We rent out small mixers and powered air-flap units for indoor jobs, and the drives take a beating: stalled paddles, yanked cables, crews who reverse them at full load. I need a 24 V, 40 W brushless planetary gear motor, 13:1, that we can put in every machine, about 5,000 a year. It must give 1.8 Nm at 167 rpm all day, 3.6 Nm for short peaks, and carry 350 N sideways on the shaft, 12 mm out from the mounting face. Up to 1.5 degrees of play at the shaft is fine. Each machine has its own casing, so IP40 will do, in air up to 40 °C.

It bolts to our existing 10 mm bracket: an 80 mm square pad, a 50 mm centring hole and four 5.5 mm holes on a 94 mm circle. Our hubs need a 16 mm shaft ending 47 mm from the mounting face, 14 mm across a flat over the last 30 mm, with an M6 thread in the end. Behind the face there's 125 mm, not counting the plug, and the whole thing can't be over 100 mm high. Keep it under 2.7 kg, because people lift these machines. The driver stays outside the motor. It feeds three phases at up to 5 A, reads three 5 V Hall signals 120 electrical degrees apart, and its cable ends in a latching 2 x 4 Micro-Fit 3.0 plug.

When a motor burns out, a depot fitter with hand tools should be able to change it and keep the gears. I'm aiming for €120 to build. How you make it and who supplies it is up to you.

## Design

**What the shaft asks of everything behind it**

1. **Torque and speed.** 167 rpm at the shaft is 2,170 rpm at the rotor through 13:1. I allow 90% a stage. The rotor must then give 1.8 / (12.96 x 0.81) = 0.17 Nm all day and 0.34 Nm at the peak.

2. **Side load.** The 350 N acts 12 mm ahead of the mounting face, so it sizes the output bearings and tilts the last set of planets. I allow 80 °C in the casings, which matters wherever steel sits in aluminium.

**Thirteen to one inside an 80 mm square**

3. **Two stages, not one.** With 65 teeth in the ring, a single stage near 13:1 needs a sun of about 5 teeth and planets of 30. Three such planets would overlap: their centres are 30.3 modules apart and they measure 32 over the tips. Two stages with 25, 20 and 65 teeth give 3.6 each, together 12.96. Since 25 + 65 divides by three, three planets space evenly.

4. **One ring for both stages.** Both use module 0.8 and an 18 mm orbit, so one 29.3 mm ring is broached in a single pass. That serves the cost aim better than two rings.

5. **A steel ring in an aluminium housing.** Teeth cut straight into a steel housing would save a joint. But the housing holds about 140 cm³, 0.38 kg in aluminium and 1.1 kg in steel. The extra 0.7 kg would take the unit to about 3 kg, over the limit. The housing is 6063-T6, extruded with its four bolt holes, so it needs no draft over 48.5 mm.

6. **A key holds the ring.** The ring is pressed in by 0.04 mm. Aluminium outgrows steel by that much on 64 mm after some 55 °C of warming, so a 4 x 4 x 20 key takes the reaction of about 3.3 Nm.

**A short bearing pair under 350 N**

7. **Two 6203 bearings in the front cover.** Their 40 mm outside leaves 5 mm of wall in the 50 mm boss, and their centres are 13.8 mm apart. The front one carries 350 x (12 + 13.8) / 13.8 = 654 N and the rear one 304 N. At a rating near 9.5 kN, the front one's life is about 3,000 million turns, or 300,000 hours. A circlip in the bore between the outer rings takes thrust both ways. The spacer between the inner rings is 0.05 mm longer than the circlip is thick, so the bearings aren't preloaded.

8. **Shaft and last carrier in one piece.** Bending at the front bearing is 4.2 Nm on 17 mm, or 9 MPa. Trebled for the circlip groove's notch, that's still under a tenth of the steel's fatigue strength. The hub sets the shaft's size; strength doesn't.

9. **Room for tilt in the teeth.** With the short bearing pair, I estimate that the side load moves the output planets 0.11 mm off centre, and up to 0.17 mm with the fits at their loosest. Normal backlash of 0.08 mm is used up at 0.08 / (2 tan 20°) = 0.11 mm. The ring's profile is therefore shifted outward by 0.4 module, which gives its meshes 0.31 mm. Play at the shaft becomes about 0.9 degrees, inside the 1.5 allowed.

10. **Gear materials follow load and speed.** At the peak each output pin carries 3.6 / (3 x 0.018) = 67 N. Half goes through each mesh and bends the teeth at about 3 x 33 / (0.8 x 12.7) = 10 MPa, where hardened ones stand over 200. Output planets, sun and pinion are case-hardened 16MnCr5, for wear rather than strength. The input planets carry less than a third of that load, so they are brass, hobbed from bar without hardening. All planets run on oil-filled bronze bushes. The output bushes see 67 / (6 x 12) = 0.9 MPa at 0.17 m/s.

**A motor the depot can unbolt**

11. **The pinion sits on the rotor shaft.** A coupling to a separate gearhead would add some 25 mm to the 109.6 mm behind the face and break the 125 mm limit.

12. **Two sets of fasteners.** M3 screws close the gearhead. Four M5 x 95 bolts run through motor, gearhead and bracket. With the unit off its bracket, the motor and its pinion come away while the gears stay behind the adapter plate.

13. **Inner rotor.** An outer rotor's windings sit inside a spinning bell, and their leads leave on its mounted side, here against the gearhead. An inner rotor leaves the coil ends free at the rear. Twelve coils surround an eight-pole, 40 mm magnet with a 0.5 mm air gap.

14. **Winding.** Each phase has 4 x 26 = 104 turns, estimated at 0.084 Nm/A. The rated 2.4 A gives 0.20 Nm, and the peak needs 0.343 / 0.084 = 4.1 A, within the driver's 5 A. Back EMF at 2,170 rpm is 0.084 x 227 = 19.1 V. After copper, commutation, driver and cable, I estimate 1.1 V in hand.

**No loose wires to pull out**

15. **A ring board on the coil pins.** Each coil ends on two pins. The board on them joins the phases, carries three Hall sensors, and reaches through a window in the motor body with the socket on its tongue. A flying lead would be cheaper, but crews pull on cables. Two ribs in the cable cover hold the tongue.

16. **The socket faces the rear.** Facing up, the plug and its wire bend would pass the 100 mm height limit.

17. **Sealing to IP40 only.** Two 72 x 1.5 O-rings close the gearhead's seams and a 44 x 1.5 ring closes the motor joint. A sealed front rotor bearing keeps grease off the windings. I leave out an output lip seal, which saves cost and friction.

**Making 5,000 a year**

- Front cover, adapter plate, motor body and rear cover: die-cast A380, with the mating faces, seats, spigots, seal and circlip grooves, and screw and bolt holes machined. The castings need draft and cored thick sections.
- Gear housing: sawn from extrusion, bored, broached for the key, grooved and tapped.
- Ring: tempered 42CrMo4 tube, turned, broached and ground, with no hardening after the teeth.
- Sun, pinion and planets: turned and hobbed; the steel ones are hardened and their seats ground.
- Output and rotor shafts: turned, milled and ground.
- First carrier, rotor core and bearing spacer: turned; the carrier's spline is broached.
- Sensor board: etched, with its parts soldered on.
- Laminations and flat plates: stamped.
- Insulators and cable cover: moulded PA6-GF30.
- Bought: bearings, bushes, pins, keys, circlips, wave washer, magnets, copper wire, Hall sensors, socket, seals and fasteners.

**Assembly**

1. Stack and wind the stator, and shrink it into the warmed motor body.
2. Set the board on its pins and solder it from the open rear.
3. Build the rotor, with the magnets glued by epoxy cured at 60 °C, so that a warm core strains the brittle ring less. Pass it through the board.
4. Fit wave washer, rear cover and cable cover.
5. Fit the output shaft and bearings in the front cover.
6. Put grease plate and keyed ring in the housing, then add the front cover.
7. Load the greased output planets, the first carrier with its sun, the input planets, input plate and adapter plate from the rear.
8. Ease the pinion into mesh and fit the four bolts.

**Check against the brief**

- 24 V, 40 W, 13:1: met by calculation; 0.17 Nm x 227 rad/s = 39 W at the rotor at rated load, 45 W at 2.4 A. The ratio is 12.96.
- 1.8 Nm at 167 rpm all day: to be tested for heat. A supply more than 1.1 V low costs speed.
- 3.6 Nm peak: met by calculation, at 4.1 A. The higher voltage drops at that current use up the 1.1 V in hand, so the shaft then turns somewhat slower than 167 rpm.
- 350 N: met for bearings and shaft; free running of the tilted planets is to be tested.
- Play: about 0.9 degrees, met by calculation.
- Space: 109.6 mm behind the face and 91 mm high, met.
- Mass: estimated at 2.2 to 2.4 kg against 2.7 kg, met; to be weighed.
- IP40: to be tested. Gaps round the socket are under 0.5 mm, apart from the latch opening, which a rib closes off behind.
- 40 °C air: to be tested.
- Stalls, hard reversals and yanked cables: to be tested. A stall at twice the rated current makes four times the copper heat, and the motor has no temperature sensor, so the driver needs a time limit, still to be worked out.
- Bracket, hub, driver and plug: met in size, with a 50 mm boss, 5.5 mm holes on 94 mm, a 16 mm shaft with its flat and M6, Hall sensors 4 x 30 = 120 electrical degrees apart and a 2 x 4 socket. I still need the order of the wires in your plug, which the board's tracks must match. The bolts stand 21 mm out, enough for the 16.2 mm of bracket, washers and nut.
- Motor change with hand tools: met, though the unit must come off its bracket.
- 5,000 a year: the processes suit it.
- €120: not costed; it needs quotes for all parts and assembly before release. The shared ring, castings, extrusion, brass planets and missing lip seal serve it.

One weak spot stays open: the short bearing spread. If the tilted planets don't run freely under 350 N, the two bearings must move apart, for which 125 - 109.6 = 15.4 mm is left behind the face. There's no protection from water, and IP40 asks for none.

The gears don't hold a load without power, so a flap can drop or blow shut on someone's hand when the supply fails or the cable is yanked. This need is missed. Before release, each air-flap unit needs a brake on the flap that grips whenever the motor loses power. Three things have to be worked out with you: the torque that weight and wind put on the flap, the room for a brake in that casing, and the brake's feed. All eight ways of the motor's plug are taken, so the brake needs a feed of its own, and that must also drop out when only the motor's cable is yanked. The model doesn't have this brake.

design.py (build123d, millimetres) builds the pieces and their assembly, and ends with product, the parts list, where each made piece names the folder of its shop programs. Its other words: bodies: what moves as one, the first standing still; joins: how the copies of a body hold; joints: a tree, each at 0 in the pose drawn; couples: gears, screws, belts and cables; cables: drawn only; order: each copy with the way it comes from, and how far; show: about six seconds of the product at work; stands: false if it is held, hung or bolted down; mounted: what a wall, door or bench holds; planet: wheels on a carrier; in_place: wound, tied or threaded where it sits; carries: the load of its use; yearly: how many are made in a year; spec: the ratings, loads, sizes and flows of such a product; drives: what moves each axis. Part 1 of 2:

FILE: design.py
"""Brushless planetary gear motor, 80 mm frame, 24 V, 40 W, 13:1."""
import math

from build123d import *

# Round pieces are built along z, which points to the rear. Names that end in _X are places along the product's x.

# ---- Frame
FRAME, FRAME_CORNER = 80, 5
AXIS_HEIGHT = FRAME / 2
BOLT_CIRCLE, BOLT_HOLE, BOLT_LENGTH = 94, 5.5, 95
CASE_SCREW, CASE_COUNTERBORE = (25.5, 34), 6
M3, M3_CLEAR = 3, 3.4
LEAD_IN, EDGE = 0.5, 0.3
SPIGOT_PLAY, JOURNAL_OVER, KEY_GRIP = 0.06, 0.006, 0.02  # spigots H7/f7, bearing journals k5, keyseats P9
OUTER_DRAFT, CORE_DRAFT, CAST_FILLET = 1.5, 3, 0.6  # draft on the die castings

# ---- Front cover
COVER_LENGTH, COVER_EDGE = 12, 0.5
BOSS_D, BOSS_HEIGHT = 50, 6
BOSS_ROOT_D = 51  # below the mounting face the boss stays as cast
RELIEF_D, RELIEF_DEPTH = 72, 1.5
COVER_COUNTERBORE_DEPTH = 8
COVER_SPIGOT_D, COVER_SPIGOT_HEIGHT, COVER_SPIGOT_BORE = 62, 2.5, 56.6
COVER_HUB_D, COVER_HUB_END = 48, 20
COVER_POCKET_FLOOR = 4.5
COVER_ARC_POCKETS = [(26.15, 4.2, turn, 70) for turn in range(0, 360, 90)] + [(33.5, 3.4, turn, 32) for turn in range(0, 360, 45)]  # radius, width, place, span
COVER_ROUND_POCKETS = [((34.3, 24.3), 6.4), ((19, 35.8), 4)]  # outside the O-ring's land
OUTPUT_BEARING, OUTPUT_SEAT_D = (17, 40, 12), 40  # 6203; the outer rings slide in an H7 seat
SHIELD_NOTCHES, SHIELD_NOTCH = 12, 0.4
BORE_CLIP_THICK, BORE_GROOVE_D, BORE_GROOVE_WIDTH = 1.75, 42.5, 1.85  # DIN 472 40
SPACER_D, SPACER_BORE, SPACER_LENGTH = 23, 17.1, 1.8  # longer than the circlip is thick, so the bearings are never preloaded
OUTER_BEARING_X = -BOSS_HEIGHT
BORE_CLIP_X = OUTER_BEARING_X + OUTPUT_BEARING[2]
INNER_BEARING_X = BORE_CLIP_X + SPACER_LENGTH
BORE_GROOVE_X = BORE_CLIP_X + (SPACER_LENGTH - BORE_GROOVE_WIDTH) / 2

# ---- Gear housing and adapter plate
HOUSING_X, HOUSING_LENGTH, HOUSING_EDGE = COVER_LENGTH, 48.5, 0.3
VOID, VOID_D = COVER_ROUND_POCKETS[0]
CASE_SEAL, MOTOR_SEAL, CORD, SEAL_GROOVE = 72, 44, 1.5, (2, 1.15)  # O-rings by their bores; the groove's width and depth squeeze them 23%
HOUSING_BOLT_HOLE, HOUSING_THREAD_DEPTH = 6, 8
ADAPTER_X, ADAPTER_THICK = HOUSING_X + HOUSING_LENGTH, 5.3
ADAPTER_SPIGOT_HEIGHT, ADAPTER_SPIGOT_BORE, ADAPTER_COUNTERBORE_DEPTH = 2, 56, 3.3
LABEL_X, LABEL_SIZE = 49, (20, 52, 0.1)

# ---- Gearing: two stages of 3.6 in one ring
MODULE, PRESSURE_ANGLE, BACKLASH = 0.8, 20, 0.04
SUN_TEETH, PLANET_TEETH, RING_TEETH, PLANETS = 25, 20, 65, 3
STAGE_RATIO = 1 + RING_TEETH / SUN_TEETH
RATIO = STAGE_RATIO ** 2
ORBIT = MODULE * (SUN_TEETH + PLANET_TEETH) / 2
SUN_D, PLANET_D = MODULE * (SUN_TEETH + 2), MODULE * (PLANET_TEETH + 2)
RING_X, RING_D, RING_LENGTH, RING_PRESS = 28.3, 64, 29.3, 0.04  # the fit centres it, the key takes the torque
RING_SHIFT = 0.4  # profile shift in modules, outward: the teeth keep their backlash when a side load tilts the output carrier
RING_BORE = 51  # the tips move out with the shift, and stay clear of the planets' root fillets
RING_KEY, RING_KEYSEAT, RING_KEYWAY, RING_TURN = (4, 20), 2.5, 33.8, 45  # DIN 6885 4 x 4
PIN_D, INPUT_PIN_D, PIN_GRIP, PIN_PLAY = 6, 4, 0.02, 0.03  # the fast stage has thin pins, for less friction
PIN_HOLE, INPUT_PIN_HOLE, PIN_RUN = PIN_D - PIN_GRIP, INPUT_PIN_D - PIN_GRIP, PIN_D + PIN_PLAY
OUTPUT_PIN_LENGTH, INPUT_PIN_LENGTH, PIN_SET_BACK = 20, 14, 0.3
BUSH_D, BUSH_HOLE, PLANET_BUSH_LENGTH, INPUT_BUSH_LENGTH, PILOT_BUSH_LENGTH = 8, 7.98, 12, 8, 6  # a mandrel sizes each bush as it is pressed in
PLANET_HUB_D, PLANET_HUB, PLANET_PLAY = 11, 0.4, 0.05
OUTPUT_PLANET_LENGTH, INPUT_PLANET_LENGTH = 13.5, 8.6  # the train has 0.6 of end play
PLATE_THICK, THRUST_PLATE_D, THRUST_PLATE_BORE = 0.61, 46, 22
INPUT_PLATE_D, INPUT_PLATE_BORE, INPUT_PLATE_TAB = 63.6, 24, (33.4, 3.6)
GREASE_PLATE_X, GREASE_PLATE_D, GREASE_PLATE_BORE = RING_X - PLATE_THICK, 63.8, 46.8
CARRIER_X, CARRIER_D, CARRIER_THICK = 42.8, 46, 6
SPLINE_D, SPLINE_BORE, SPLINE_PRESS = 20, 18.8, 0.03
SUN_X, SUN_HUB_D, SUN_HUB, PILOT_D, PILOT_LENGTH = 29, 12, 0.4, 5.97, 6
PINION_X, PINION_FACE, PINION_LENGTH, PINION_HUB_D, PINION_BORE = 49.7, 9, 12.3, 17, 10
PINION_KEY, PINION_KEYSEAT, PINION_KEYWAY = (3, 8), 1.8, 6.4  # DIN 6885 3 x 3

# ---- Output shaft
SHAFT_END_X, SHAFT_D, JOURNAL_X = -47, 16, -10  # 16 h7 for a coupling or pulley
JOURNAL_D = OUTPUT_BEARING[0] + JOURNAL_OVER
FLAT_ACROSS, OUTPUT_TURN = 14, -23
FLAT_LENGTH = 30
END_THREAD = 6  # M6, to draw a hub on
END_THREAD_DEPTH, END_HOLE_DEPTH = 12, 16
SHAFT_CLIP_THICK, SHAFT_GROOVE_D, SHAFT_GROOVE_WIDTH = 1, 16.2, 1.1  # DIN 471 17
SHOULDER_X, SHOULDER_D = INNER_BEARING_X + OUTPUT_BEARING[2], 23
FLANGE_X, FLANGE_THICK, PILOT_HOLE_DEPTH = 21.5, 7, 8
RELIEF_GROOVE = (1.5, 0.25)  # width and depth beside ground shoulders

# ---- Motor body and rear cover
MOTOR_X = ADAPTER_X + ADAPTER_THICK
MOTOR_FLANGE, MOTOR_CORNER, MOTOR_EDGE, BODY_LENGTH, BODY_DRAFT = 8, 4, 0.6, 39.5, 0.75
FLAT_HALF, LOBE_CHAMFER, NOTCH_CORNER, NOTCH_RADIUS = 23.6, 1.5, 27.2, 5
GROOVES, GROOVE_WIDTH, GROOVE_DEPTH = (9.8, 13.4, 17), 1.4, 0.5
MOTOR_SPIGOT_D, MOTOR_SPIGOT_HEIGHT, MOTOR_LIP_BORE = 40, 3, 24
MOTOR_FLOOR, MOTOR_HUB_D, MOTOR_HUB_END, MOTOR_CAST_BORE = 3.5, 35, 6.5, 69.6
MOTOR_MOUTH_D = 72.4
LOBE_CORE, LOBE_CORE_DRAFT, FRONT_CORE, REAR_CORE = (20.3, 35.3), 2, (6, 22), (5, 15)  # diameter and depth of the lobes' cored holes
FRONT_BEARING, FRONT_BEARING_X = (12, 28, 8), 64  # 6001-2RS, whose seals keep the grease off the windings
REAR_BEARING, REAR_BEARING_X = (8, 22, 7), 98  # 608-ZZ, floating against the wave washer
REAR_X, REAR_THICK = MOTOR_X + BODY_LENGTH, 3.5
REAR_SCREW, REAR_RECESS_R, REAR_RECESS_DEPTH = (-21, 36), 3.2, 1.6
REAR_THREAD_DEPTH = 8
REAR_SPIGOT_HEIGHT, REAR_SPIGOT_BORE, REAR_HUB_D, REAR_HUB_HEIGHT = 2.5, 67, 27, 6.8
WAVE_WASHER, WAVE_FREE, WAVE_GAP = (21.5, 16, 0.25), 1.4, 0.8  # some 30 N on the outer ring
REAR_RELIEF_D, REAR_RELIEF_DEPTH = 14, 1.2
WINDOW_X, WINDOW_WIDTH, WINDOW_CORNER, WINDOW_DEPTH = 95.6, 16.6, 3.3, 5.2  # open to the rear, for the board's tongue and the socket

# ---- Stator: 12 slots, one coil a tooth, in star
STATOR_X, STATOR_D, STATOR_BORE, STATOR_PRESS = 75, 72, 41, 0.09  # shrunk into the warmed body
LAMINATIONS, LAMINATION_THICK, SLOTS = 30, 0.5, 12
STACK = LAMINATIONS * LAMINATION_THICK
TOOTH_WIDTH, SHOE_R, TOOTH_START, YOKE_START, SLOT_OPENING, SLOT_CORNER = 5, 21.7, 22.5, 31.5, 2.4, 0.5
STACK_TAB, STACK_GROOVE = (2.6, 37.2), (2.9, 37.5)  # width and radius; they take the torque and clock the stator to the sensors
TAB_TURN = 20  # from the bottom, where the body's wall is thick
INSULATOR_D, INSULATOR_PLATE, INSULATOR_WALL, INSULATOR_PLAY = 68.4, 1, 0.9, 0.1
SLEEVE_LENGTH, SLEEVE_DRAFT, FENCE_HEIGHT, FENCE_WIDTH, FENCE_THICK = 7.4, 0.5, 2.5, 9, 1.2
TURNS, WIRE_D, ENAMEL = 26, 0.63, 0.05  # 0.084 N m/A, 0.44 mH a phase, and 0.74 ohm between the socket's ways at 20 C
COIL_START, COIL_END, COIL_HEAD, COIL_BUILDS = 22.9, 30.4, 2.3, (1.7, 3)  # the winding needle keeps a lane of 1.8
TERMINAL_R, TERMINAL_D, TERMINAL_LENGTH, TERMINAL_COLLAR = 32.3, 1, 10, (1.8, 0.5)  # a pin for each end of each coil
TERMINAL_SQUARE = 0.8  # the shank's edges cut into the post's round hole, and do not burst it
POST_D, POST_HEIGHT, POST_DRAFT = 3, 3.5, 1

# ---- Rotor: 8 poles
AIR_GAP = 0.5
MAGNET_D, MAGNET_BORE, CORE_LENGTH, CORE_BORE, GLUE_GAP = STATOR_BORE - 2 * AIR_GAP, 34, 16, 14, 0.1
CORE_X = STATOR_X + (STACK - CORE_LENGTH) / 2
NOSE_X, COLLAR_D, CORE_PRESS, NOSE_PRESS = 50, 16, 0.04, 0.02  # the core's seat is knurled
SENSE_X, SENSE_MAGNET = 93, (12, MAGNET_D, 4)

# ---- Sensor board: a ring on the terminal pins, with a tongue that carries the socket
BOARD_X, BOARD_THICK, BOARD_BORE_R, BOARD_R = 97.4, 1.6, STATOR_BORE / 2, 35.7  # the rotor passes through it
TONGUE_WIDTH, TONGUE_R, TONGUE_CORNER, TERMINAL_HOLE = 13.6, 47.5, 1, 1.2
SENSOR_R, SENSOR_ANGLES, SENSOR_BODY, SENSOR_LIFT = 21.9, (45, 75, 105), (4, 1.5, 3), 0.5  # each in line with a slot, 120 electrical degrees apart
SENSOR_PITCH, SENSOR_HOLE = 1.27, 0.75
SOCKET, SOCKET_R, SOCKET_PITCH, SOCKET_FIRST_ROW = (15.7, 7.4, 9.9), 37.9, 3, 2.5  # Micro-Fit 3.0, 2 x 4, for the latching plug 43025-0800
SOCKET_PIN, SOCKET_TAIL, SOCKET_HOLE, SOCKET_CAVITY, SOCKET_PLAY = 0.64, 3.2, 1.02, (2.6, 7), 0.3
CATCH, CATCH_BACK = (1.4, 1.4, 1.9), 1  # the ramp for the plug's latch: width, height, length, and its place behind the mouth

# ---- Cable cover: x from its screws, z up from the motor's top
HOOD_X, HOOD_FRONT, HOOD_REAR, HOOD_WIDTH, HOOD_HEIGHT = 94.7, -12.2, 13.8, 29, 11.3
HOOD_FRONT_HEIGHT, HOOD_TOP_FRONT, HOOD_TOP_REAR, HOOD_SHOULDER, HOOD_TOP_WIDTH = 5.4, -5.7, 10.6, 8.6, 21
HOOD_SCREW, HOOD_RECESS_D, HOOD_SEAT, HOOD_EDGE = 11.3, 6.6, 5, 0.5
HOOD_WALL, HOOD_DRAFT, HOOD_WELL_WALL = 1.8, 1.5, 1.3
HOOD_RIB, HOOD_RIB_START, HOOD_RIB_DRAFT, TONGUE_PLAY = 1.3, 2.5, 0.75, 0.2
LATCH_ROOM = 6  # wide, and open up to the roof, 3.7 over the socket
LIMITER, LIMITER_GRIP = (3.3, 4.5), 0.04  # steel sleeves take the screws' force


def polar(r, angle):
    return r * math.cos(math.radians(angle)), r * math.sin(math.radians(angle))


def turned_by(point, angle):
    c, s = polar(1, angle)
    return point[0] * c - point[1] * s, point[0] * s + point[1] * c


def mirrored(point):
    """A point and its three mirror images."""
    return [(sx * point[0], sy * point[1]) for sx, sy in ((1, 1), (-1, 1), (-1, -1), (1, -1))]


def lean(height, angle):
    """How far a drafted wall moves over its height."""
    return height * math.tan(math.radians(angle))


BOLTS = [polar(BOLT_CIRCLE / 2, 45 + 90 * k) for k in range(4)]
CASE_SCREWS = mirrored(CASE_SCREW)
REAR_SCREWS = [turned_by(REAR_SCREW, 90 * k) for k in range(4)]
FRONT_CORES = mirrored(LOBE_CORE) + mirrored(LOBE_CORE[::-1])
REAR_CORES = [turned_by(LOBE_CORE, 90 * k) for k in range(4)]
PLANET_ANGLES = [360 * k / PLANETS for k in range(PLANETS)]
PINS = [polar(ORBIT, a) for a in PLANET_ANGLES]
TERMINAL_ANGLES = [360 * (k + side) / SLOTS for k in range(SLOTS) for side in (-0.25, 0.25)]
TERMINALS = [polar(TERMINAL_R, a) for a in TERMINAL_ANGLES]
HOOD_TOP = FRAME / 2 - lean(HOOD_X - MOTOR_X, BODY_DRAFT)
HOOD_SCREWS = [(0, way * HOOD_SCREW) for way in (1, -1)]


# ---------------------------------------------------------------- sketches
def chamfered(points):
    """(r, z) corners; a third number chamfers that corner."""
    out = []
    for k, (r, z, *size) in enumerate(points):
        if not size:
            out.append((r, z))
            continue
        for other in (points[k - 1], points[(k + 1) % len(points)]):
            share = size[0] / math.dist((r, z), other[:2])
            out.append((r + (other[0] - r) * share, z + (other[1] - z) * share))
    return out


def half_section(points):
    """The half section of a turned piece."""
    with BuildSketch(Plane.XZ) as section:
        with BuildLine():
            Polyline(*chamfered(points), close=True)
        make_face()
    return section.sketch


def ring_section(bore, outside, start, end, edge=LEAD_IN):
    return half_section([(d / 2, z, edge) if edge else (d / 2, z) for d, z in ((bore, start), (outside, start), (outside, end), (bore, end))])


def outline(points, plane=Plane.XY):
    """A polygon; a third number rounds that corner."""
    with BuildSketch(plane) as shape:
        with BuildLine():
            Polyline(*[p[:2] for p in points], close=True)
        make_face()
        for x, y, radius in (p for p in points if len(p) == 3):
            fillet(shape.vertices().sort_by_distance((x, y, 0))[0], radius)
    return shape.sketch


def flank(teeth, root, tip, backlash, steps=2):
    """(radius, half the tooth's angle) along an involute flank."""
    pitch = MODULE * teeth / 2
    base = pitch * math.cos(math.radians(PRESSURE_ANGLE))
    involute = lambda r: math.tan(math.acos(base / r)) - math.acos(base / r)
    start = max(base, root)
    radii = [start + (tip - start) * (k / steps) ** 1.3 for k in range(steps + 1)]
    return [(r, math.degrees((math.pi * MODULE / 2 - backlash) / (2 * pitch) + involute(pitch) - involute(r))) for r in radii]


def toothed(teeth, root, tip, backlash, z):
    """A spur gear's outline, with a tooth on x."""
    side = flank(teeth, root - 0.1, tip, backlash)
    left, right = [polar(r, a) for r, a in side], [polar(r, -a) for r, a in side]
    with BuildSketch() as tooth:
        with BuildLine():
            ThreePointArc(*right)
            ThreePointArc(right[-1], (tip, 0), left[-1])
            ThreePointArc(*left)
            Polyline(left[0], polar(root - 0.5, side[0][1]), polar(root - 0.5, -side[0][1]), right[0])
        make_face()
    with BuildSketch(Plane.XY.offset(z)) as gear:
        Circle(root)
        with PolarLocations(0, teeth):
            add(tooth.sketch)
    return gear.sketch


def hobbed(teeth, z):
    return toothed(teeth, MODULE * (teeth / 2 - 1.25), MODULE * (teeth / 2 + 1.15), BACKLASH, z)


def drill_point(d, angle=140):
    return d / 2 / math.tan(math.radians(angle / 2))


def tapped_hole(d, pitch, thread, depth):
    """The half section of a blind tapped hole that runs from z = 0 toward +z."""
    core = d - pitch
    return half_section([(0, 0), (d / 2 + 0.05 * d, 0), (d / 2, 0.05 * d), (d / 2, thread), (core / 2, thread), (core / 2, depth), (0, depth + drill_point(core))])


def tap_tool(d, pitch, thread, depth):
    with BuildPart() as hole:
        revolve(tapped_hole(d, pitch, thread, depth), Axis.Z)
    return hole.part


def rims(part, z, *radii):
    """The circles round the axis at that height."""
    return [e for e in part.edges().filter_by(GeomType.CIRCLE) if abs(e.center().Z - z) < 1e-3 and any(abs(e.radius - r) < 1e-3 for r in radii)]


def seal_groove(bore, face, into):
    """The half section of an O-ring's groove in the face at that z; into is the way that it sinks."""
    return ring_section(bore + CORD - SEAL_GROOVE[0], bore + CORD + SEAL_GROOVE[0], face, face + into * SEAL_GROOVE[1], 0)


def upside_down(points, z):
    return [Location((*p, z), (180, 0, 0)) for p in points]


# ---------------------------------------------------------------- gearhead housings
def cover_pocket_tools(top=COVER_LENGTH):
    """The cored pockets in the front cover's back, from their floor up to top."""
    with BuildPart() as pockets:
        for radius, width, place, span in COVER_ARC_POCKETS:
            with BuildSketch(Plane.XY.offset(COVER_POCKET_FLOOR)):
                SlotArc(Edge.make_circle(radius, start_angle=place - span / 2, end_angle=place + span / 2), width - 2 * lean(COVER_LENGTH - COVER_POCKET_FLOOR, CORE_DRAFT))
            extrude(amount=(COVER_LENGTH if radius < COVER_SPIGOT_D / 2 else top) - COVER_POCKET_FLOOR, taper=-CORE_DRAFT)
        for centre, d in COVER_ROUND_POCKETS:
            with Locations(*[(*p, COVER_POCKET_FLOOR) for p in mirrored(centre)]):
                floor = d / 2 - lean(COVER_LENGTH - COVER_POCKET_FLOOR, CORE_DRAFT)
                Cone(floor, floor + lean(top - COVER_POCKET_FLOOR, CORE_DRAFT), top - COVER_POCKET_FLOOR, align=(Align.CENTER, Align.CENTER, Align.MIN))
        fillet(pockets.edges().group_by(Axis.Z)[0], 0.8)
    return pockets.part


RELIEF_FLOOR = (BOSS_ROOT_D / 2 + lean(RELIEF_DEPTH, CORE_DRAFT), RELIEF_D / 2 - RELIEF_DEPTH / 2)


def make_front_cover():
    bore, spigot, spigot_end = OUTPUT_SEAT_D / 2, (COVER_SPIGOT_D - SPIGOT_PLAY) / 2, COVER_LENGTH + COVER_SPIGOT_HEIGHT
    with BuildPart() as cover:
        with BuildSketch(Plane.XY.offset(COVER_LENGTH)):
            RectangleRounded(FRAME, FRAME, FRAME_CORNER)
        extrude(amount=-COVER_LENGTH, taper=OUTER_DRAFT)
        chamfer(cover.edges().group_by(Axis.Z)[0], COVER_EDGE)
        # Relief and centring boss
        revolve(half_section([(0, 0), (RELIEF_D / 2, 0), (RELIEF_FLOOR[1], RELIEF_DEPTH), (0, RELIEF_DEPTH)]), Axis.Z, mode=Mode.SUBTRACT)
        revolve(half_section([(0, -BOSS_HEIGHT), (BOSS_D / 2, -BOSS_HEIGHT, EDGE), (BOSS_D / 2, 0), (BOSS_ROOT_D / 2, 0), (RELIEF_FLOOR[0], RELIEF_DEPTH), (0, RELIEF_DEPTH)]), Axis.Z)
        fillet(rims(cover, RELIEF_DEPTH, *RELIEF_FLOOR), CAST_FILLET)
        # Bearing hub and spigot
        revolve(half_section([(0, COVER_LENGTH), (COVER_HUB_D / 2, COVER_LENGTH), (COVER_HUB_D / 2 - lean(COVER_HUB_END - COVER_LENGTH, CORE_DRAFT), COVER_HUB_END), (0, COVER_HUB_END)]), Axis.Z)
        revolve(half_section([(COVER_SPIGOT_BORE / 2, COVER_LENGTH), (spigot, COVER_LENGTH), (spigot, spigot_end, LEAD_IN), (COVER_SPIGOT_BORE / 2 + lean(COVER_SPIGOT_HEIGHT, 6), spigot_end)]), Axis.Z)
        add(cover_pocket_tools(), mode=Mode.SUBTRACT)
        # One bore for both bearings, with the circlip's groove
        groove = BORE_GROOVE_X
        revolve(half_section([(0, -BOSS_HEIGHT), (bore + LEAD_IN, -BOSS_HEIGHT), (bore, LEAD_IN - BOSS_HEIGHT), (bore, groove), (BORE_GROOVE_D / 2, groove), (BORE_GROOVE_D / 2, groove + BORE_GROOVE_WIDTH),
                              (bore, groove + BORE_GROOVE_WIDTH), (bore, COVER_HUB_END - LEAD_IN), (bore + LEAD_IN, COVER_HUB_END), (0, COVER_HUB_END)]), Axis.Z, mode=Mode.SUBTRACT)
        with Locations(*BOLTS):
            Hole(BOLT_HOLE / 2)
        with Locations(*upside_down(CASE_SCREWS, 0)):
            CounterBoreHole(M3_CLEAR / 2, CASE_COUNTERBORE / 2, COVER_COUNTERBORE_DEPTH)
    return cover.part


def housing_section(bore):
    """The extruded section of the gear housing."""
    with BuildSketch() as section:
        RectangleRounded(FRAME, FRAME, FRAME_CORNER)
        Circle(bore / 2, mode=Mode.SUBTRACT)
        with Locations(*mirrored(VOID)):
            Circle(VOID_D / 2, mode=Mode.SUBTRACT)
        with Locations(*BOLTS):
            Circle(HOUSING_BOLT_HOLE / 2, mode=Mode.SUBTRACT)
    return section.sketch


def make_gear_housing():
    front, seat, shoulder = COVER_SPIGOT_D / 2, RING_D / 2, GREASE_PLATE_X - HOUSING_X
    with BuildPart() as housing:
        extrude(housing_section(COVER_SPIGOT_D - 1), HOUSING_LENGTH)
        chamfer([e for end in (0, -1) for e in housing.faces().sort_by(Axis.Z)[end].outer_wire().edges()], HOUSING_EDGE)
        revolve(half_section([(0, 0), (front + LEAD_IN, 0), (front, LEAD_IN), (front, shoulder), (seat, shoulder), (seat, HOUSING_LENGTH - LEAD_IN), (seat + LEAD_IN, HOUSING_LENGTH), (0, HOUSING_LENGTH)]), Axis.Z, mode=Mode.SUBTRACT)
        with BuildSketch():
            Rectangle(RING_KEYWAY, RING_KEY[0], rotation=RING_TURN, align=(Align.MIN, Align.CENTER))
        extrude(amount=HOUSING_LENGTH, mode=Mode.SUBTRACT)
        for face, into in ((0, 1), (HOUSING_LENGTH, -1)):
            revolve(seal_groove(CASE_SEAL, face, into), Axis.Z, mode=Mode.SUBTRACT)
        with Locations(*CASE_SCREWS, *upside_down(CASE_SCREWS, HOUSING_LENGTH)):
            add(tap_tool(M3, 0.5, HOUSING_THREAD_DEPTH, HOUSING_THREAD_DEPTH + 2), mode=Mode.SUBTRACT)
    return housing.part


def make_adapter_plate():
    spigot, register = (RING_D - SPIGOT_PLAY) / 2, MOTOR_SPIGOT_D / 2
    with BuildPart() as plate:
        with BuildSketch():
            RectangleRounded(FRAME, FRAME, FRAME_CORNER)
        extrude(amount=ADAPTER_THICK, taper=OUTER_DRAFT)
        revolve(half_section([(ADAPTER_SPIGOT_BORE / 2, 0), (ADAPTER_SPIGOT_BORE / 2 + lean(ADAPTER_SPIGOT_HEIGHT, 10), -ADAPTER_SPIGOT_HEIGHT), (spigot, -ADAPTER_SPIGOT_HEIGHT, LEAD_IN), (spigot, 0)]), Axis.Z)
        fillet(rims(plate, 0, ADAPTER_SPIGOT_BORE / 2), CAST_FILLET)
        revolve(half_section([(0, 0), (register, 0), (register, ADAPTER_THICK - LEAD_IN), (register + LEAD_IN, ADAPTER_THICK), (0, ADAPTER_THICK)]), Axis.Z, mode=Mode.SUBTRACT)
        revolve(seal_groove(MOTOR_SEAL, ADAPTER_THICK, -1), Axis.Z, mode=Mode.SUBTRACT)
        with Locations(*BOLTS):
            Hole(BOLT_HOLE / 2)
        with Locations(*[(*p, ADAPTER_THICK) for p in CASE_SCREWS]):
            CounterBoreHole(M3_CLEAR / 2, CASE_COUNTERBORE / 2, ADAPTER_COUNTERBORE_DEPTH)
    return plate.part


# ---------------------------------------------------------------- gear train
RING_ROOT = MODULE * (RING_TEETH / 2 + 1.25 + RING_SHIFT)
RING_BACKLASH = BACKLASH + 2 * lean(MODULE * RING_SHIFT, PRESSURE_ANGLE)


def make_ring_gear():
    with BuildPart() as ring:
        revolve(ring_section(RING_BORE, RING_D + RING_PRESS, 0, RING_LENGTH), Axis.Z)
        extrude(toothed(RING_TEETH, RING_BORE / 2 - 0.2, RING_ROOT, -RING_BACKLASH, 0), RING_LENGTH, mode=Mode.SUBTRACT)
        with BuildSketch(Plane.YZ.offset(RING_D / 2 - RING_KEYSEAT)):
            with Locations((0, RING_LENGTH / 2)):
                SlotOverall(RING_KEY[1], RING_KEY[0] - KEY_GRIP, rotation=90)
        extrude(amount=RING_KEY[0], mode=Mode.SUBTRACT)
    return ring.part


def make_output_shaft():
    """Shaft and last carrier in one. z = 0 lies in the mounting face."""
    groove, relief, back = OUTER_BEARING_X - SHAFT_GROOVE_WIDTH, SHOULDER_X - RELIEF_GROOVE[0], FLANGE_X + FLANGE_THICK
    journal, neck = JOURNAL_D / 2, OUTPUT_BEARING[0] / 2 - RELIEF_GROOVE[1]
    with BuildPart() as shaft:
        revolve(half_section([(0, SHAFT_END_X), (SHAFT_D / 2, SHAFT_END_X, LEAD_IN), (SHAFT_D / 2, JOURNAL_X - LEAD_IN), (journal, JOURNAL_X),
                              (journal, groove), (SHAFT_GROOVE_D / 2, groove), (SHAFT_GROOVE_D / 2, OUTER_BEARING_X), (journal, OUTER_BEARING_X),
                              (journal, relief), (neck, relief), (neck, SHOULDER_X), (SHOULDER_D / 2, SHOULDER_X), (SHOULDER_D / 2, FLANGE_X),
                              (CARRIER_D / 2, FLANGE_X, LEAD_IN), (CARRIER_D / 2, back, LEAD_IN), (BUSH_HOLE / 2, back, EDGE), (BUSH_HOLE / 2, back - PILOT_HOLE_DEPTH),
                              (0, back - PILOT_HOLE_DEPTH - drill_point(BUSH_HOLE))]), Axis.Z)
        with Locations((FLAT_ACROSS - SHAFT_D / 2, 0, SHAFT_END_X)):
            Box(SHAFT_D, SHAFT_D, FLAT_LENGTH, align=(Align.MIN, Align.CENTER, Align.MIN), mode=Mode.SUBTRACT)
        with Locations((0, 0, SHAFT_END_X)):
            add(tap_tool(END_THREAD, 1, END_THREAD_DEPTH, END_HOLE_DEPTH), mode=Mode.SUBTRACT)
        with Locations(*[(*p, back) for p in PINS]):
            CounterSinkHole(PIN_HOLE / 2, PIN_HOLE / 2 + EDGE, FLANGE_THICK, 90)
    return shaft.part


def make_bearing_spacer():
    with BuildPart() as spacer:
        revolve(ring_section(SPACER_BORE, SPACER_D, 0, SPACER_LENGTH, 0), Axis.Z)
    return spacer.part


def planet(length):
    bore = BUSH_HOLE
    with BuildPart() as gear:
        revolve(half_section([(bore / 2, 0, EDGE), (PLANET_HUB_D / 2, 0), (PLANET_HUB_D / 2 + PLANET_HUB, PLANET_HUB), (PLANET_D / 2, PLANET_HUB, EDGE), (PLANET_D / 2, length - PLANET_HUB, EDGE),
                              (PLANET_HUB_D / 2 + PLANET_HUB, length - PLANET_HUB), (PLANET_HUB_D / 2, length), (bore / 2, length, EDGE)]), Axis.Z)
        extrude(hobbed(PLANET_TEETH, 0), length, mode=Mode.INTERSECT)
    return gear.part


def make_output_planet():
    return planet(OUTPUT_PLANET_LENGTH)


def make_input_planet():
    return planet(INPUT_PLANET_LENGTH)


SUN_FACE = CARRIER_X - SUN_X


def make_sun_gear():
    """Its teeth run on, topped, as the spline in the first carrier."""
    nose, spline = -SUN_HUB - PILOT_LENGTH, (SPLINE_D + SPLINE_PRESS) / 2
    with BuildPart() as sun:
        revolve(half_section([(0, nose), (PILOT_D / 2, nose, LEAD_IN), (PILOT_D / 2, -SUN_HUB), (SUN_HUB_D / 2, -SUN_HUB), (SUN_HUB_D / 2 + SUN_HUB, 0), (SUN_D / 2, 0, LEAD_IN), (SUN_D / 2, SUN_FACE),
                              (spline, SUN_FACE), (spline, SUN_FACE + CARRIER_THICK, LEAD_IN), (0, SUN_FACE + CARRIER_THICK)]), Axis.Z)
        extrude(hobbed(SUN_TEETH, nose), SUN_FACE + CARRIER_THICK - nose, mode=Mode.INTERSECT)
    return sun.part


def make_first_carrier():
    with BuildPart() as carrier:
        revolve(ring_section(SPLINE_BORE, CARRIER_D, 0, CARRIER_THICK, EDGE), Axis.Z)
        extrude(toothed(SUN_TEETH, SPLINE_BORE / 2 - 0.1, SPLINE_D / 2, 0, 0), CARRIER_THICK, mode=Mode.SUBTRACT)
        with Locations(*[(*p, CARRIER_THICK) for p in PINS]):
            CounterSinkHole(INPUT_PIN_HOLE / 2, INPUT_PIN_HOLE / 2 + EDGE, CARRIER_THICK, 90)
    return carrier.part


def make_motor_pinion():
    with BuildPart() as pinion:
        revolve(half_section([(PINION_BORE / 2, 0, EDGE), (SUN_D / 2, 0, LEAD_IN), (SUN_D / 2, PINION_FACE, EDGE), (PINION_HUB_D / 2, PINION_FACE), (PINION_HUB_D / 2, PINION_LENGTH, EDGE), (PINION_BORE / 2, PINION_LENGTH, EDGE)]), Axis.Z)
        extrude(hobbed(SUN_TEETH, 0), PINION_LENGTH, mode=Mode.INTERSECT)
        Box(PINION_KEYWAY, PINION_KEY[0], PINION_LENGTH, align=(Align.MIN, Align.CENTER, Align.MIN), mode=Mode.SUBTRACT)
    return pinion.part


def make_thrust_plate():
    with BuildPart() as plate:
        with BuildSketch():
            Circle(THRUST_PLATE_D / 2)
            Circle(THRUST_PLATE_BORE / 2, mode=Mode.SUBTRACT)
        extrude(amount=PLATE_THICK)
    return plate.part


def make_grease_plate():
    """Closes the ring's front end round the output carrier, so that the grease stays at the gears."""
    with BuildPart() as plate:
        with BuildSketch():
            Circle(GREASE_PLATE_D / 2)
            Circle(GREASE_PLATE_BORE / 2, mode=Mode.SUBTRACT)
        extrude(amount=PLATE_THICK)
    return plate.part


def make_input_plate():
    """Keeps the input planets on their pins; its tab lies in the housing's keyway."""
    with BuildPart() as plate:
        with BuildSketch() as blank:
            Circle(INPUT_PLATE_D / 2)
            Rectangle(*INPUT_PLATE_TAB, align=(Align.MIN, Align.CENTER))
            fillet([v for v in blank.vertices() if v.X > INPUT_PLATE_D / 2 - 1], 0.4)
            Circle(INPUT_PLATE_BORE / 2, mode=Mode.SUBTRACT)
        extrude(amount=PLATE_THICK)
    return plate.part


# ---------------------------------------------------------------- motor housings
def corner_notch(inset, z):
    """What is cut from one corner of the motor's square; inset is the draft that has built up at z."""
    half, flat, far = FRAME / 2 - inset, FLAT_HALF - 0.4 * inset, FRAME / 2 + 2
    edge, start, corner = (flat + LOBE_CHAMFER - 0.2 * inset, half - LOBE_CHAMFER + 0.2 * inset), (flat + half - far, far), NOTCH_CORNER - 0.85 * inset
    return outline([start, edge, (corner, corner, NOTCH_RADIUS + inset), edge[::-1], start[::-1], (far, far)], Plane.XY.offset(z))


def motor_skin(rear=BODY_LENGTH):
    """The outside of the motor body: flange, cut-back corners and grooves. z = 0 is the flange's face."""
    inset = lambda z: lean(z, BODY_DRAFT)
    with BuildPart() as skin:
        with BuildSketch():
            RectangleRounded(FRAME, FRAME, MOTOR_CORNER)
        extrude(amount=rear, taper=BODY_DRAFT)
        notch = loft([corner_notch(inset(z), z) for z in (MOTOR_FLANGE, rear + 1)], ruled=True, mode=Mode.PRIVATE)
        with PolarLocations(0, 4):
            add(notch, mode=Mode.SUBTRACT)
        side, floor = FRAME / 2 - inset(MOTOR_FLANGE), GROOVE_WIDTH / 2 - GROOVE_DEPTH
        vee = [outline([(side - GROOVE_DEPTH - shift, -floor - shift / 2), (side + GROOVE_DEPTH - shift, -floor - 2 * GROOVE_DEPTH - shift / 2), (side + GROOVE_DEPTH - shift, floor + 2 * GROOVE_DEPTH + shift / 2),
                        (side - GROOVE_DEPTH - shift, floor + shift / 2)], Plane.XY.offset(z)) for z in (MOTOR_FLANGE, rear + 1) for shift in [inset(z) - inset(MOTOR_FLANGE)]]
        groove = loft(vee, ruled=True, mode=Mode.PRIVATE)
        with PolarLocations(0, 2):
            with Locations(*[(0, way * height) for height in GROOVES for way in (1, -1)]):
                add(groove, mode=Mode.SUBTRACT)
    return skin.part


SEAT_START = STATOR_X - MOTOR_X
SEAT_END = SEAT_START + STACK + 1
MOTOR_FLOOR_R = MOTOR_CAST_BORE / 2 - lean(SEAT_START - MOTOR_FLOOR, CORE_DRAFT)
MOTOR_HUB_ROOT_R = MOTOR_HUB_D / 2 + lean(MOTOR_HUB_END - MOTOR_FLOOR, 10)


def lobe_core_tools(places, size, past=0):
    """Cored holes from z = 0 toward +z."""
    d, depth = size
    with BuildPart() as cores:
        with BuildSketch(Plane.XY.offset(-past)):
            with Locations(*places):
                Circle(d / 2 + lean(past, LOBE_CORE_DRAFT))
        extrude(amount=depth + past, taper=LOBE_CORE_DRAFT)
        fillet(cores.edges().group_by(Axis.Z)[-1], 1)
    return cores.part


def stack_groove_tool(past=0):
    """The cast groove in the bore for the stator's tab."""
    with BuildPart() as groove:
        with BuildSketch(Plane.XY.offset(SEAT_START)):
            with PolarLocations(STACK_GROOVE[1] - 2, 1, TAB_TURN - 90):
                RectangleRounded(4, STACK_GROOVE[0], CAST_FILLET)
        extrude(amount=BODY_LENGTH - SEAT_START + past, taper=-BODY_DRAFT)
    return groove.part


def make_motor_body():
    spigot, seat, lip, mouth = (MOTOR_SPIGOT_D - SPIGOT_PLAY) / 2, FRONT_BEARING[1] / 2, FRONT_BEARING_X - MOTOR_X, MOTOR_MOUTH_D / 2
    with BuildPart() as body:
        add(motor_skin())
        chamfer(body.edges().group_by(Axis.Z)[0], MOTOR_EDGE)
        revolve(half_section([(0, 0), (0, -MOTOR_SPIGOT_HEIGHT), (spigot, -MOTOR_SPIGOT_HEIGHT, LEAD_IN), (spigot, 0)]), Axis.Z)
        add(lobe_core_tools(FRONT_CORES, FRONT_CORE), mode=Mode.SUBTRACT)
        add(mirror(lobe_core_tools(REAR_CORES, REAR_CORE), Plane.XY.offset(BODY_LENGTH / 2), mode=Mode.PRIVATE), mode=Mode.SUBTRACT)
        # Bearing seat, cast floor, stator seat and mouth
        revolve(half_section([(0, -MOTOR_SPIGOT_HEIGHT), (MOTOR_LIP_BORE / 2, -MOTOR_SPIGOT_HEIGHT), (MOTOR_LIP_BORE / 2, lip), (seat, lip), (seat, MOTOR_HUB_END, LEAD_IN), (MOTOR_HUB_D / 2, MOTOR_HUB_END),
                              (MOTOR_HUB_ROOT_R, MOTOR_FLOOR, 0.8), (MOTOR_FLOOR_R, MOTOR_FLOOR, 1), (MOTOR_CAST_BORE / 2, SEAT_START), (STATOR_D / 2, SEAT_START), (STATOR_D / 2, SEAT_END), (mouth, SEAT_END + 1),
                              (mouth, BODY_LENGTH - LEAD_IN), (mouth + LEAD_IN, BODY_LENGTH), (0, BODY_LENGTH)]), Axis.Z, mode=Mode.SUBTRACT)
        add(stack_groove_tool(), mode=Mode.SUBTRACT)
        with Locations(*BOLTS):
            Hole(BOLT_HOLE / 2)
        with Locations(*upside_down(REAR_SCREWS, BODY_LENGTH)):
            add(tap_tool(M3, 0.5, REAR_THREAD_DEPTH, REAR_THREAD_DEPTH + 2), mode=Mode.SUBTRACT)
        # The socket's window and the cable cover's tapped holes, square to the drafted top
        with BuildSketch(Plane((0, HOOD_TOP, HOOD_X - MOTOR_X), x_dir=(0, *polar(1, 90 + BODY_DRAFT)), z_dir=(0, *polar(1, BODY_DRAFT)))) as top:
            with Locations((WINDOW_X - HOOD_X, 0)):
                RectangleRounded(BODY_LENGTH, WINDOW_WIDTH, WINDOW_CORNER, align=(Align.MIN, Align.CENTER))
            with Locations(*HOOD_SCREWS):
                Circle(M3 / 2)
        extrude(top.sketch, amount=2 * WINDOW_DEPTH, both=True, mode=Mode.SUBTRACT)
    return body.part


def rear_plate():
    """The rear cover's plate, with the four recesses of its screws and the socket's notch. z = 0 is the seam."""
    inset = lambda z: lean(BODY_LENGTH, BODY_DRAFT) + lean(z, CORE_DRAFT)
    x, y = REAR_SCREW
    with BuildPart() as plate:
        for z in (0, REAR_THICK):
            with BuildSketch(Plane.XY.offset(z)):
                Rectangle(FRAME - 2 * inset(z), FRAME - 2 * inset(z))
                with PolarLocations(0, 4):
                    add(corner_notch(inset(z), 0), mode=Mode.SUBTRACT)
                with Locations((0, FRAME / 2)):
                    RectangleRounded(WINDOW_WIDTH + 2 * lean(z, CORE_DRAFT), FRAME - 2 * (SOCKET_R - SOCKET_PLAY - lean(z, CORE_DRAFT)), CAST_FILLET, mode=Mode.SUBTRACT)
        loft(ruled=True)
        recess = extrude(outline([(x + REAR_RECESS_R, y - REAR_RECESS_R, REAR_RECESS_R), (x + REAR_RECESS_R, y + 8), (x - 8, y + 8), (x - 8, y - REAR_RECESS_R)], Plane.XY.offset(REAR_THICK - REAR_RECESS_DEPTH)),
                         REAR_RECESS_DEPTH, dir=(0, 0, 1), taper=-2 * CORE_DRAFT, mode=Mode.PRIVATE)
        with PolarLocations(0, 4):
            add(recess, mode=Mode.SUBTRACT)
    return plate.part


REAR_HUB_ROOT_R = REAR_HUB_D / 2 + lean(REAR_HUB_HEIGHT, CORE_DRAFT)
REAR_SEAT_FLOOR = REAR_BEARING_X + REAR_BEARING[2] + WAVE_GAP - REAR_X


def make_rear_cover():
    spigot, seat = (MOTOR_MOUTH_D - SPIGOT_PLAY) / 2, REAR_BEARING[1] / 2
    with BuildPart() as cover:
        add(rear_plate())
        revolve(half_section([(REAR_SPIGOT_BORE / 2, 0), (REAR_SPIGOT_BORE / 2 + lean(REAR_SPIGOT_HEIGHT, 10), -REAR_SPIGOT_HEIGHT), (spigot, -REAR_SPIGOT_HEIGHT, LEAD_IN), (spigot, 0)]), Axis.Z)
        revolve(half_section([(0, 0), (0, -REAR_HUB_HEIGHT), (REAR_HUB_D / 2, -REAR_HUB_HEIGHT), (REAR_HUB_ROOT_R, 0)]), Axis.Z)
        fillet(rims(cover, 0, REAR_SPIGOT_BORE / 2, REAR_HUB_ROOT_R), CAST_FILLET)
        revolve(half_section([(0, -REAR_HUB_HEIGHT), (seat + LEAD_IN, -REAR_HUB_HEIGHT), (seat, LEAD_IN - REAR_HUB_HEIGHT), (seat, REAR_SEAT_FLOOR), (REAR_RELIEF_D / 2, REAR_SEAT_FLOOR),
                              (REAR_RELIEF_D / 2 - 0.7, REAR_RELIEF_DEPTH), (0, REAR_RELIEF_DEPTH)]), Axis.Z, mode=Mode.SUBTRACT)
        with Locations(*REAR_SCREWS):
            Hole(M3_CLEAR / 2)
    return cover.part


def hood_block(wall, bottom=0):
    """The cable cover's outer shape, or with a wall the room inside it."""
    top, half, side_lean = HOOD_HEIGHT - wall, HOOD_WIDTH / 2 - wall, lean(HOOD_SHOULDER, HOOD_DRAFT)
    with BuildPart() as block:
        extrude(outline([(HOOD_FRONT + wall, bottom), (HOOD_REAR - wall, bottom), (HOOD_TOP_REAR - 0.75 * wall, top), (HOOD_TOP_FRONT + 0.4 * wall, top),
                         (HOOD_FRONT + wall + lean(HOOD_FRONT_HEIGHT, 3 * HOOD_DRAFT), HOOD_FRONT_HEIGHT - 0.4 * wall)], Plane.XZ), HOOD_WIDTH, both=True)
        end = [(half, bottom), (half - side_lean, HOOD_SHOULDER - 0.5 * wall), (HOOD_TOP_WIDTH / 2 - 0.3 * wall, top)]
        extrude(outline(end + [(-y, z) for y, z in end[::-1]], Plane.YZ), HOOD_WIDTH, both=True, mode=Mode.INTERSECT)
    return block.part


def hood_wells(d, start, draft):
    """The two screw wells, open to the sides."""
    with BuildPart() as wells:
        with BuildSketch(Plane.XY.offset(start)):
            with Locations(*[(0, way * (HOOD_SCREW + 5)) for way in (1, -1)]):
                SlotCenterToCenter(10, d, rotation=90)
        extrude(amount=HOOD_HEIGHT, taper=-draft)
    return wells.part


def hood_skin():
    with BuildPart() as skin:
        add(hood_block(0))
        fillet([e for e in skin.edges() if e.center().Z > 0.1], HOOD_EDGE)
        add(hood_wells(HOOD_RECESS_D - 0.3, HOOD_SEAT, HOOD_DRAFT), mode=Mode.SUBTRACT)
    return skin.part


SOCKET_TOP = SOCKET_R + SOCKET[1] + SOCKET_PLAY - (HOOD_TOP - lean(HOOD_REAR, BODY_DRAFT))
TONGUE_X = BOARD_X + BOARD_THICK / 2 - HOOD_X - lean(SOCKET_TOP, BODY_DRAFT)


def make_cable_cover():
    with BuildPart() as room:
        add(hood_block(HOOD_WALL))
        add(hood_wells(HOOD_RECESS_D + 2 * HOOD_WELL_WALL, 0, 1), mode=Mode.SUBTRACT)
        with BuildSketch():  # a rib on each side of the socket
            with Locations(*[(HOOD_RIB_START, way * (WINDOW_WIDTH + HOOD_RIB) / 2) for way in (1, -1)]):
                Rectangle(HOOD_REAR, HOOD_RIB, align=(Align.MIN, Align.CENTER))
        extrude(amount=HOOD_HEIGHT, taper=-HOOD_RIB_DRAFT, mode=Mode.SUBTRACT)
        with BuildSketch(Plane.XY.offset(SOCKET_TOP)):  # two ribs under the roof hold the board's tongue against the plug's push and pull
            with Locations((TONGUE_X, 0)):
                with GridLocations(BOARD_THICK + 2 * TONGUE_PLAY + HOOD_RIB, 0, 2, 1):
                    Rectangle(HOOD_RIB, WINDOW_WIDTH + HOOD_RIB)
        extrude(amount=HOOD_HEIGHT, taper=-HOOD_RIB_DRAFT, mode=Mode.SUBTRACT)
    with BuildPart() as cover:
        add(hood_skin())
        add(room.part, mode=Mode.SUBTRACT)
        for width, height in ((WINDOW_WIDTH, SOCKET_TOP), (LATCH_ROOM, HOOD_HEIGHT - HOOD_WALL)):  # the openings for the socket and for the plug's latch
            with BuildSketch():
                with Locations((HOOD_REAR - 2, 0)):
                    Rectangle(8, width)
            extrude(amount=height, taper=HOOD_RIB_DRAFT, mode=Mode.SUBTRACT)
        with Locations(*HOOD_SCREWS):
            Hole((LIMITER[1] - LIMITER_GRIP) / 2)
    return cover.part


# ---------------------------------------------------------------- stator and rotor
HALF_SLOT = 180 / SLOTS


def in_slot(along, beside):
    """A point given along and beside a tooth, for the slot that lies on x."""
    return turned_by((along, beside), -HALF_SLOT)


def both_sides(points):
    return points + [(p[0], -p[1], *p[2:]) for p in points[::-1] if abs(p[1]) > 1e-6]


def slot_points():
    """One slot of the lamination, lying on x and open to the bore."""
    back = YOKE_START / math.cos(math.radians(HALF_SLOT))
    return both_sides([(STATOR_BORE / 2 - 1.5, -SLOT_OPENING / 2), (SHOE_R, -SLOT_OPENING / 2), (*in_slot(TOOTH_START, TOOTH_WIDTH / 2), SLOT_CORNER), (*in_slot(YOKE_START, TOOTH_WIDTH / 2), SLOT_CORNER), (back, 0)])


def make_lamination():
    with BuildPart() as lamination:
        with BuildSketch():
            Circle((STATOR_D + STATOR_PRESS) / 2)
            Circle(STATOR_BORE / 2, mode=Mode.SUBTRACT)
            with PolarLocations(0, SLOTS, HALF_SLOT):
                add(outline(slot_points()), mode=Mode.SUBTRACT)
            with PolarLocations(STACK_TAB[1] - 1, 1, TAB_TURN - 90):
                RectangleRounded(2, STACK_TAB[0], SLOT_CORNER)
        extrude(amount=LAMINATION_THICK)
    return lamination.part


def slot_lining(inset, start):
    """The line round a slot's flanks and back, inset from the iron."""
    side, back = TOOTH_WIDTH / 2 + inset, YOKE_START - inset
    return both_sides([in_slot(start, side), in_slot(back - 0.4, side), in_slot(back, side + 0.4), (back / math.cos(math.radians(HALF_SLOT)), 0)])


def make_insulator():
    """z = 0 lies on the stack: sleeves go into the slots, fences hold the end turns, and on the rear one the posts take the terminal pins."""
    inside, fence = INSULATOR_PLAY + INSULATOR_WALL, COIL_START - 0.1
    with BuildPart() as insulator:
        with BuildSketch():
            Circle(INSULATOR_D / 2)
            RegularPolygon(fence - FENCE_THICK, SLOTS, major_radius=False, rotation=HALF_SLOT, mode=Mode.SUBTRACT)
            mouth = [(STATOR_BORE / 2 - 1, in_slot(fence - FENCE_THICK, FENCE_WIDTH / 2)[1]), in_slot(fence - FENCE_THICK, FENCE_WIDTH / 2), in_slot(fence, FENCE_WIDTH / 2)]
            with PolarLocations(0, SLOTS, HALF_SLOT):
                add(outline(both_sides(mouth + slot_lining(inside, fence)[:4])), mode=Mode.SUBTRACT)
        extrude(amount=INSULATOR_PLATE)
        ends = [outline(slot_lining(INSULATOR_PLAY + shrink, fence + shrink) + slot_lining(inside - shrink, fence + shrink)[::-1], Plane.XY.offset(-depth))
                for depth in (0, SLEEVE_LENGTH) for shrink in [lean(depth, SLEEVE_DRAFT)]]
        sleeve = loft(ends, ruled=True, mode=Mode.PRIVATE)
        with PolarLocations(0, SLOTS, HALF_SLOT):
            add(sleeve)
        with BuildSketch(Plane.XY.offset(INSULATOR_PLATE)):
            RegularPolygon(YOKE_START + FENCE_THICK / 2, SLOTS, major_radius=False, rotation=HALF_SLOT)
            RegularPolygon(YOKE_START - FENCE_THICK / 2, SLOTS, major_radius=False, rotation=HALF_SLOT, mode=Mode.SUBTRACT)
            with PolarLocations(fence - FENCE_THICK / 2, SLOTS):
                Rectangle(FENCE_THICK, FENCE_WIDTH)
        extrude(amount=FENCE_HEIGHT)
        with BuildSketch(Plane.XY.offset(INSULATOR_PLATE)):
            with Locations(*TERMINALS):
                Circle(POST_D / 2)
        extrude(amount=POST_HEIGHT, taper=POST_DRAFT)
        with Locations(*[(*p, INSULATOR_PLATE + POST_HEIGHT) for p in TERMINALS]):
            CounterSinkHole(TERMINAL_D / 2, TERMINAL_D / 2 + 0.15, POST_HEIGHT, 60)
    return insulator.part

COIL_WINDOW = (TOOTH_WIDTH + 2 * (INSULATOR_PLAY + INSULATOR_WALL), STACK + 2 * INSULATOR_PLATE)


def make_coil():
    """Wound round the tooth that lies on x; z = 0 is the middle of the stack."""
    with BuildPart() as coil:
        for along, build in zip((COIL_START, COIL_END), COIL_BUILDS):
            with BuildSketch(Plane.YZ.offset(along)):
                RectangleRounded(COIL_WINDOW[0] + 2 * build, COIL_WINDOW[1] + 2 * COIL_HEAD, build)
        loft(ruled=True)
        with BuildSketch(Plane.YZ):
            Rectangle(*COIL_WINDOW)
        extrude(amount=YOKE_START, mode=Mode.SUBTRACT)
    return coil.part


NOSE_END_X = PINION_X + PINION_LENGTH
COLLAR_X = FRONT_BEARING_X + FRONT_BEARING[2]
PINION_KEY_X = (NOSE_X + NOSE_END_X) / 2
NOSE_D, FRONT_JOURNAL_D, REAR_JOURNAL_D = PINION_BORE + NOSE_PRESS, FRONT_BEARING[0] + JOURNAL_OVER, REAR_BEARING[0] + JOURNAL_OVER
CORE_SEAT_D, SENSE_SEAT_D, ROTOR_END_X = CORE_BORE + CORE_PRESS, SENSE_MAGNET[0] - GLUE_GAP, REAR_BEARING_X + REAR_BEARING[2]
ROTOR_RELIEFS = [(NOSE_END_X - RELIEF_GROOVE[0], PINION_BORE), (COLLAR_X - RELIEF_GROOVE[0], FRONT_BEARING[0]), (REAR_BEARING_X, REAR_BEARING[0])]


def make_rotor_shaft():
    """z is the product's x."""
    with BuildPart() as shaft:
        revolve(half_section([(0, NOSE_X), (NOSE_D / 2, NOSE_X, LEAD_IN), (NOSE_D / 2, NOSE_END_X), (FRONT_JOURNAL_D / 2, NOSE_END_X, EDGE), (FRONT_JOURNAL_D / 2, COLLAR_X), (COLLAR_D / 2, COLLAR_X), (COLLAR_D / 2, CORE_X),
                              (CORE_SEAT_D / 2, CORE_X), (CORE_SEAT_D / 2, SENSE_X, LEAD_IN), (SENSE_SEAT_D / 2, SENSE_X), (SENSE_SEAT_D / 2, REAR_BEARING_X, EDGE), (REAR_JOURNAL_D / 2, REAR_BEARING_X),
                              (REAR_JOURNAL_D / 2, ROTOR_END_X, LEAD_IN), (0, ROTOR_END_X)]), Axis.Z)
        for start, d in ROTOR_RELIEFS:
            revolve(ring_section(d - 2 * RELIEF_GROOVE[1], d + 0.2, start, start + RELIEF_GROOVE[0], 0), Axis.Z, mode=Mode.SUBTRACT)
        with BuildSketch(Plane.YZ.offset(PINION_BORE / 2 - PINION_KEYSEAT)):
            with Locations((0, PINION_KEY_X)):
                SlotOverall(PINION_KEY[1], PINION_KEY[0] - KEY_GRIP, rotation=90)
        extrude(amount=PINION_KEY[0], mode=Mode.SUBTRACT)
    return shaft.part


def make_rotor_core():
    with BuildPart() as core:
        revolve(ring_section(CORE_BORE, MAGNET_BORE - GLUE_GAP, 0, CORE_LENGTH), Axis.Z)
    return core.part


# ---------------------------------------------------------------- sensor board
def across(r, angle):
    """A place on the board whose y points outward."""
    return Location((*polar(r, angle), 0), angle - 90)


SENSOR_PLACES = [across(SENSOR_R, a) for a in SENSOR_ANGLES]
SOCKET_WAYS = [((1.5 - k) * SOCKET_PITCH, SOCKET_R + SOCKET_FIRST_ROW + row * SOCKET_PITCH) for row in range(2) for k in range(4)]


def board_outline():
    with BuildSketch() as shape:
        Circle(BOARD_R)
        Rectangle(TONGUE_WIDTH, TONGUE_R, align=(Align.CENTER, Align.MIN))
        fillet([v for v in shape.vertices() if v.Y > BOARD_BORE_R], TONGUE_CORNER)
        Circle(BOARD_BORE_R, mode=Mode.SUBTRACT)
    return shape.sketch


def make_sensor_board():
    """Links the coils, and carries the Hall sensors underneath and the socket on top."""
    with BuildPart() as board:
        with BuildSketch():
            add(board_outline())
            with Locations(*TERMINALS):
                Circle(TERMINAL_HOLE / 2, mode=Mode.SUBTRACT)
            with Locations(*SENSOR_PLACES):
                with GridLocations(SENSOR_PITCH, 0, 3, 1):
                    Circle(SENSOR_HOLE / 2, mode=Mode.SUBTRACT)
            with Locations(*SOCKET_WAYS):
                Circle(SOCKET_HOLE / 2, mode=Mode.SUBTRACT)
        extrude(amount=BOARD_THICK)
    return board.part


# ---------------------------------------------------------------- bought parts
STANDING = (Align.CENTER, Align.CENTER, Align.MIN)


def sleeve(bore, outside, length, edge=0):
    with BuildPart() as part:
        revolve(ring_section(bore, outside, 0, length, edge), Axis.Z)
    return part.part


def race(size):
    """The radii of a bearing's inner land, ball path and outer land, and that of its balls."""
    depth = (size[1] - size[0]) / 2
    return size[0] / 2 + 0.32 * depth, size[0] / 2 + 0.52 * depth, size[1] / 2 - 0.22 * depth, 0.28 * depth


def make_inner_ring(size):
    land, path, _, ball = race(size)
    with BuildPart() as ring:
        revolve(ring_section(size[0], 2 * land, 0, size[2], 0.3), Axis.Z)
        with Locations((0, 0, size[2] / 2)):
            Torus(path, ball + 0.03, mode=Mode.SUBTRACT)
    return ring.part


def make_outer_ring(size, notched=False):
    """The outer ring with the balls and both shields, whose rims are rolled in."""
    # balls, cage and shields or seals are one solid with the ring
    (inner, path, land, ball), width = race(size), size[2]
    step = (land - inner) / 16
    shield = [(inner + step, 0.7), (inner + 2 * step, 0.3), (land - 5 * step, 0.3), (land - 4 * step, 0.9), (land - 3 * step, 0.9), (land - 2 * step, 0.45), (land, 0.45), (land, 0), (size[1] / 2, 0, 0.4)]
    with BuildPart() as ring:
        revolve(half_section(shield + [(p[0], width - p[1], *p[2:]) for p in shield[::-1]]), Axis.Z)
        with Locations((0, 0, width / 2)):
            Torus(path, ball)
        if notched:
            with Locations((0, 0, 0), (0, 0, width)):
                with PolarLocations(land - 2 * step, SHIELD_NOTCHES):
                    Box(3 * step, SHIELD_NOTCH, 1.6, mode=Mode.SUBTRACT)
    return ring.part


def make_shaft_circlip():
    with BuildPart() as clip:
        with BuildSketch():
            with Locations((0.45, 0)):
                Circle(SHAFT_GROOVE_D / 2 + 1.85)
            with Locations(*[polar(SHAFT_GROOVE_D / 2 + 1.9, 180 + way * 20) for way in (1, -1)]):
                Circle(1.95)
                Circle(0.85, mode=Mode.SUBTRACT)
            Circle(SHAFT_GROOVE_D / 2, mode=Mode.SUBTRACT)
            Rectangle(SHAFT_GROOVE_D, 3.4, align=(Align.MAX, Align.CENTER), mode=Mode.SUBTRACT)
        extrude(amount=SHAFT_CLIP_THICK)
    return clip.part


def make_bore_circlip():
    with BuildPart() as clip:
        with BuildSketch():
            Circle(BORE_GROOVE_D / 2)
            with Locations((-0.8, 0)):
                Circle(BORE_GROOVE_D / 2 - 3.1, mode=Mode.SUBTRACT)
            with Locations(*[polar(BORE_GROOVE_D / 2 - 3, 180 + way * 24) for way in (1, -1)]):
                Circle(2.8)
                Circle(1.25, mode=Mode.SUBTRACT)
            Rectangle(BORE_GROOVE_D, 10.5, align=(Align.MAX, Align.CENTER), mode=Mode.SUBTRACT)
        extrude(amount=BORE_CLIP_THICK)
    return clip.part
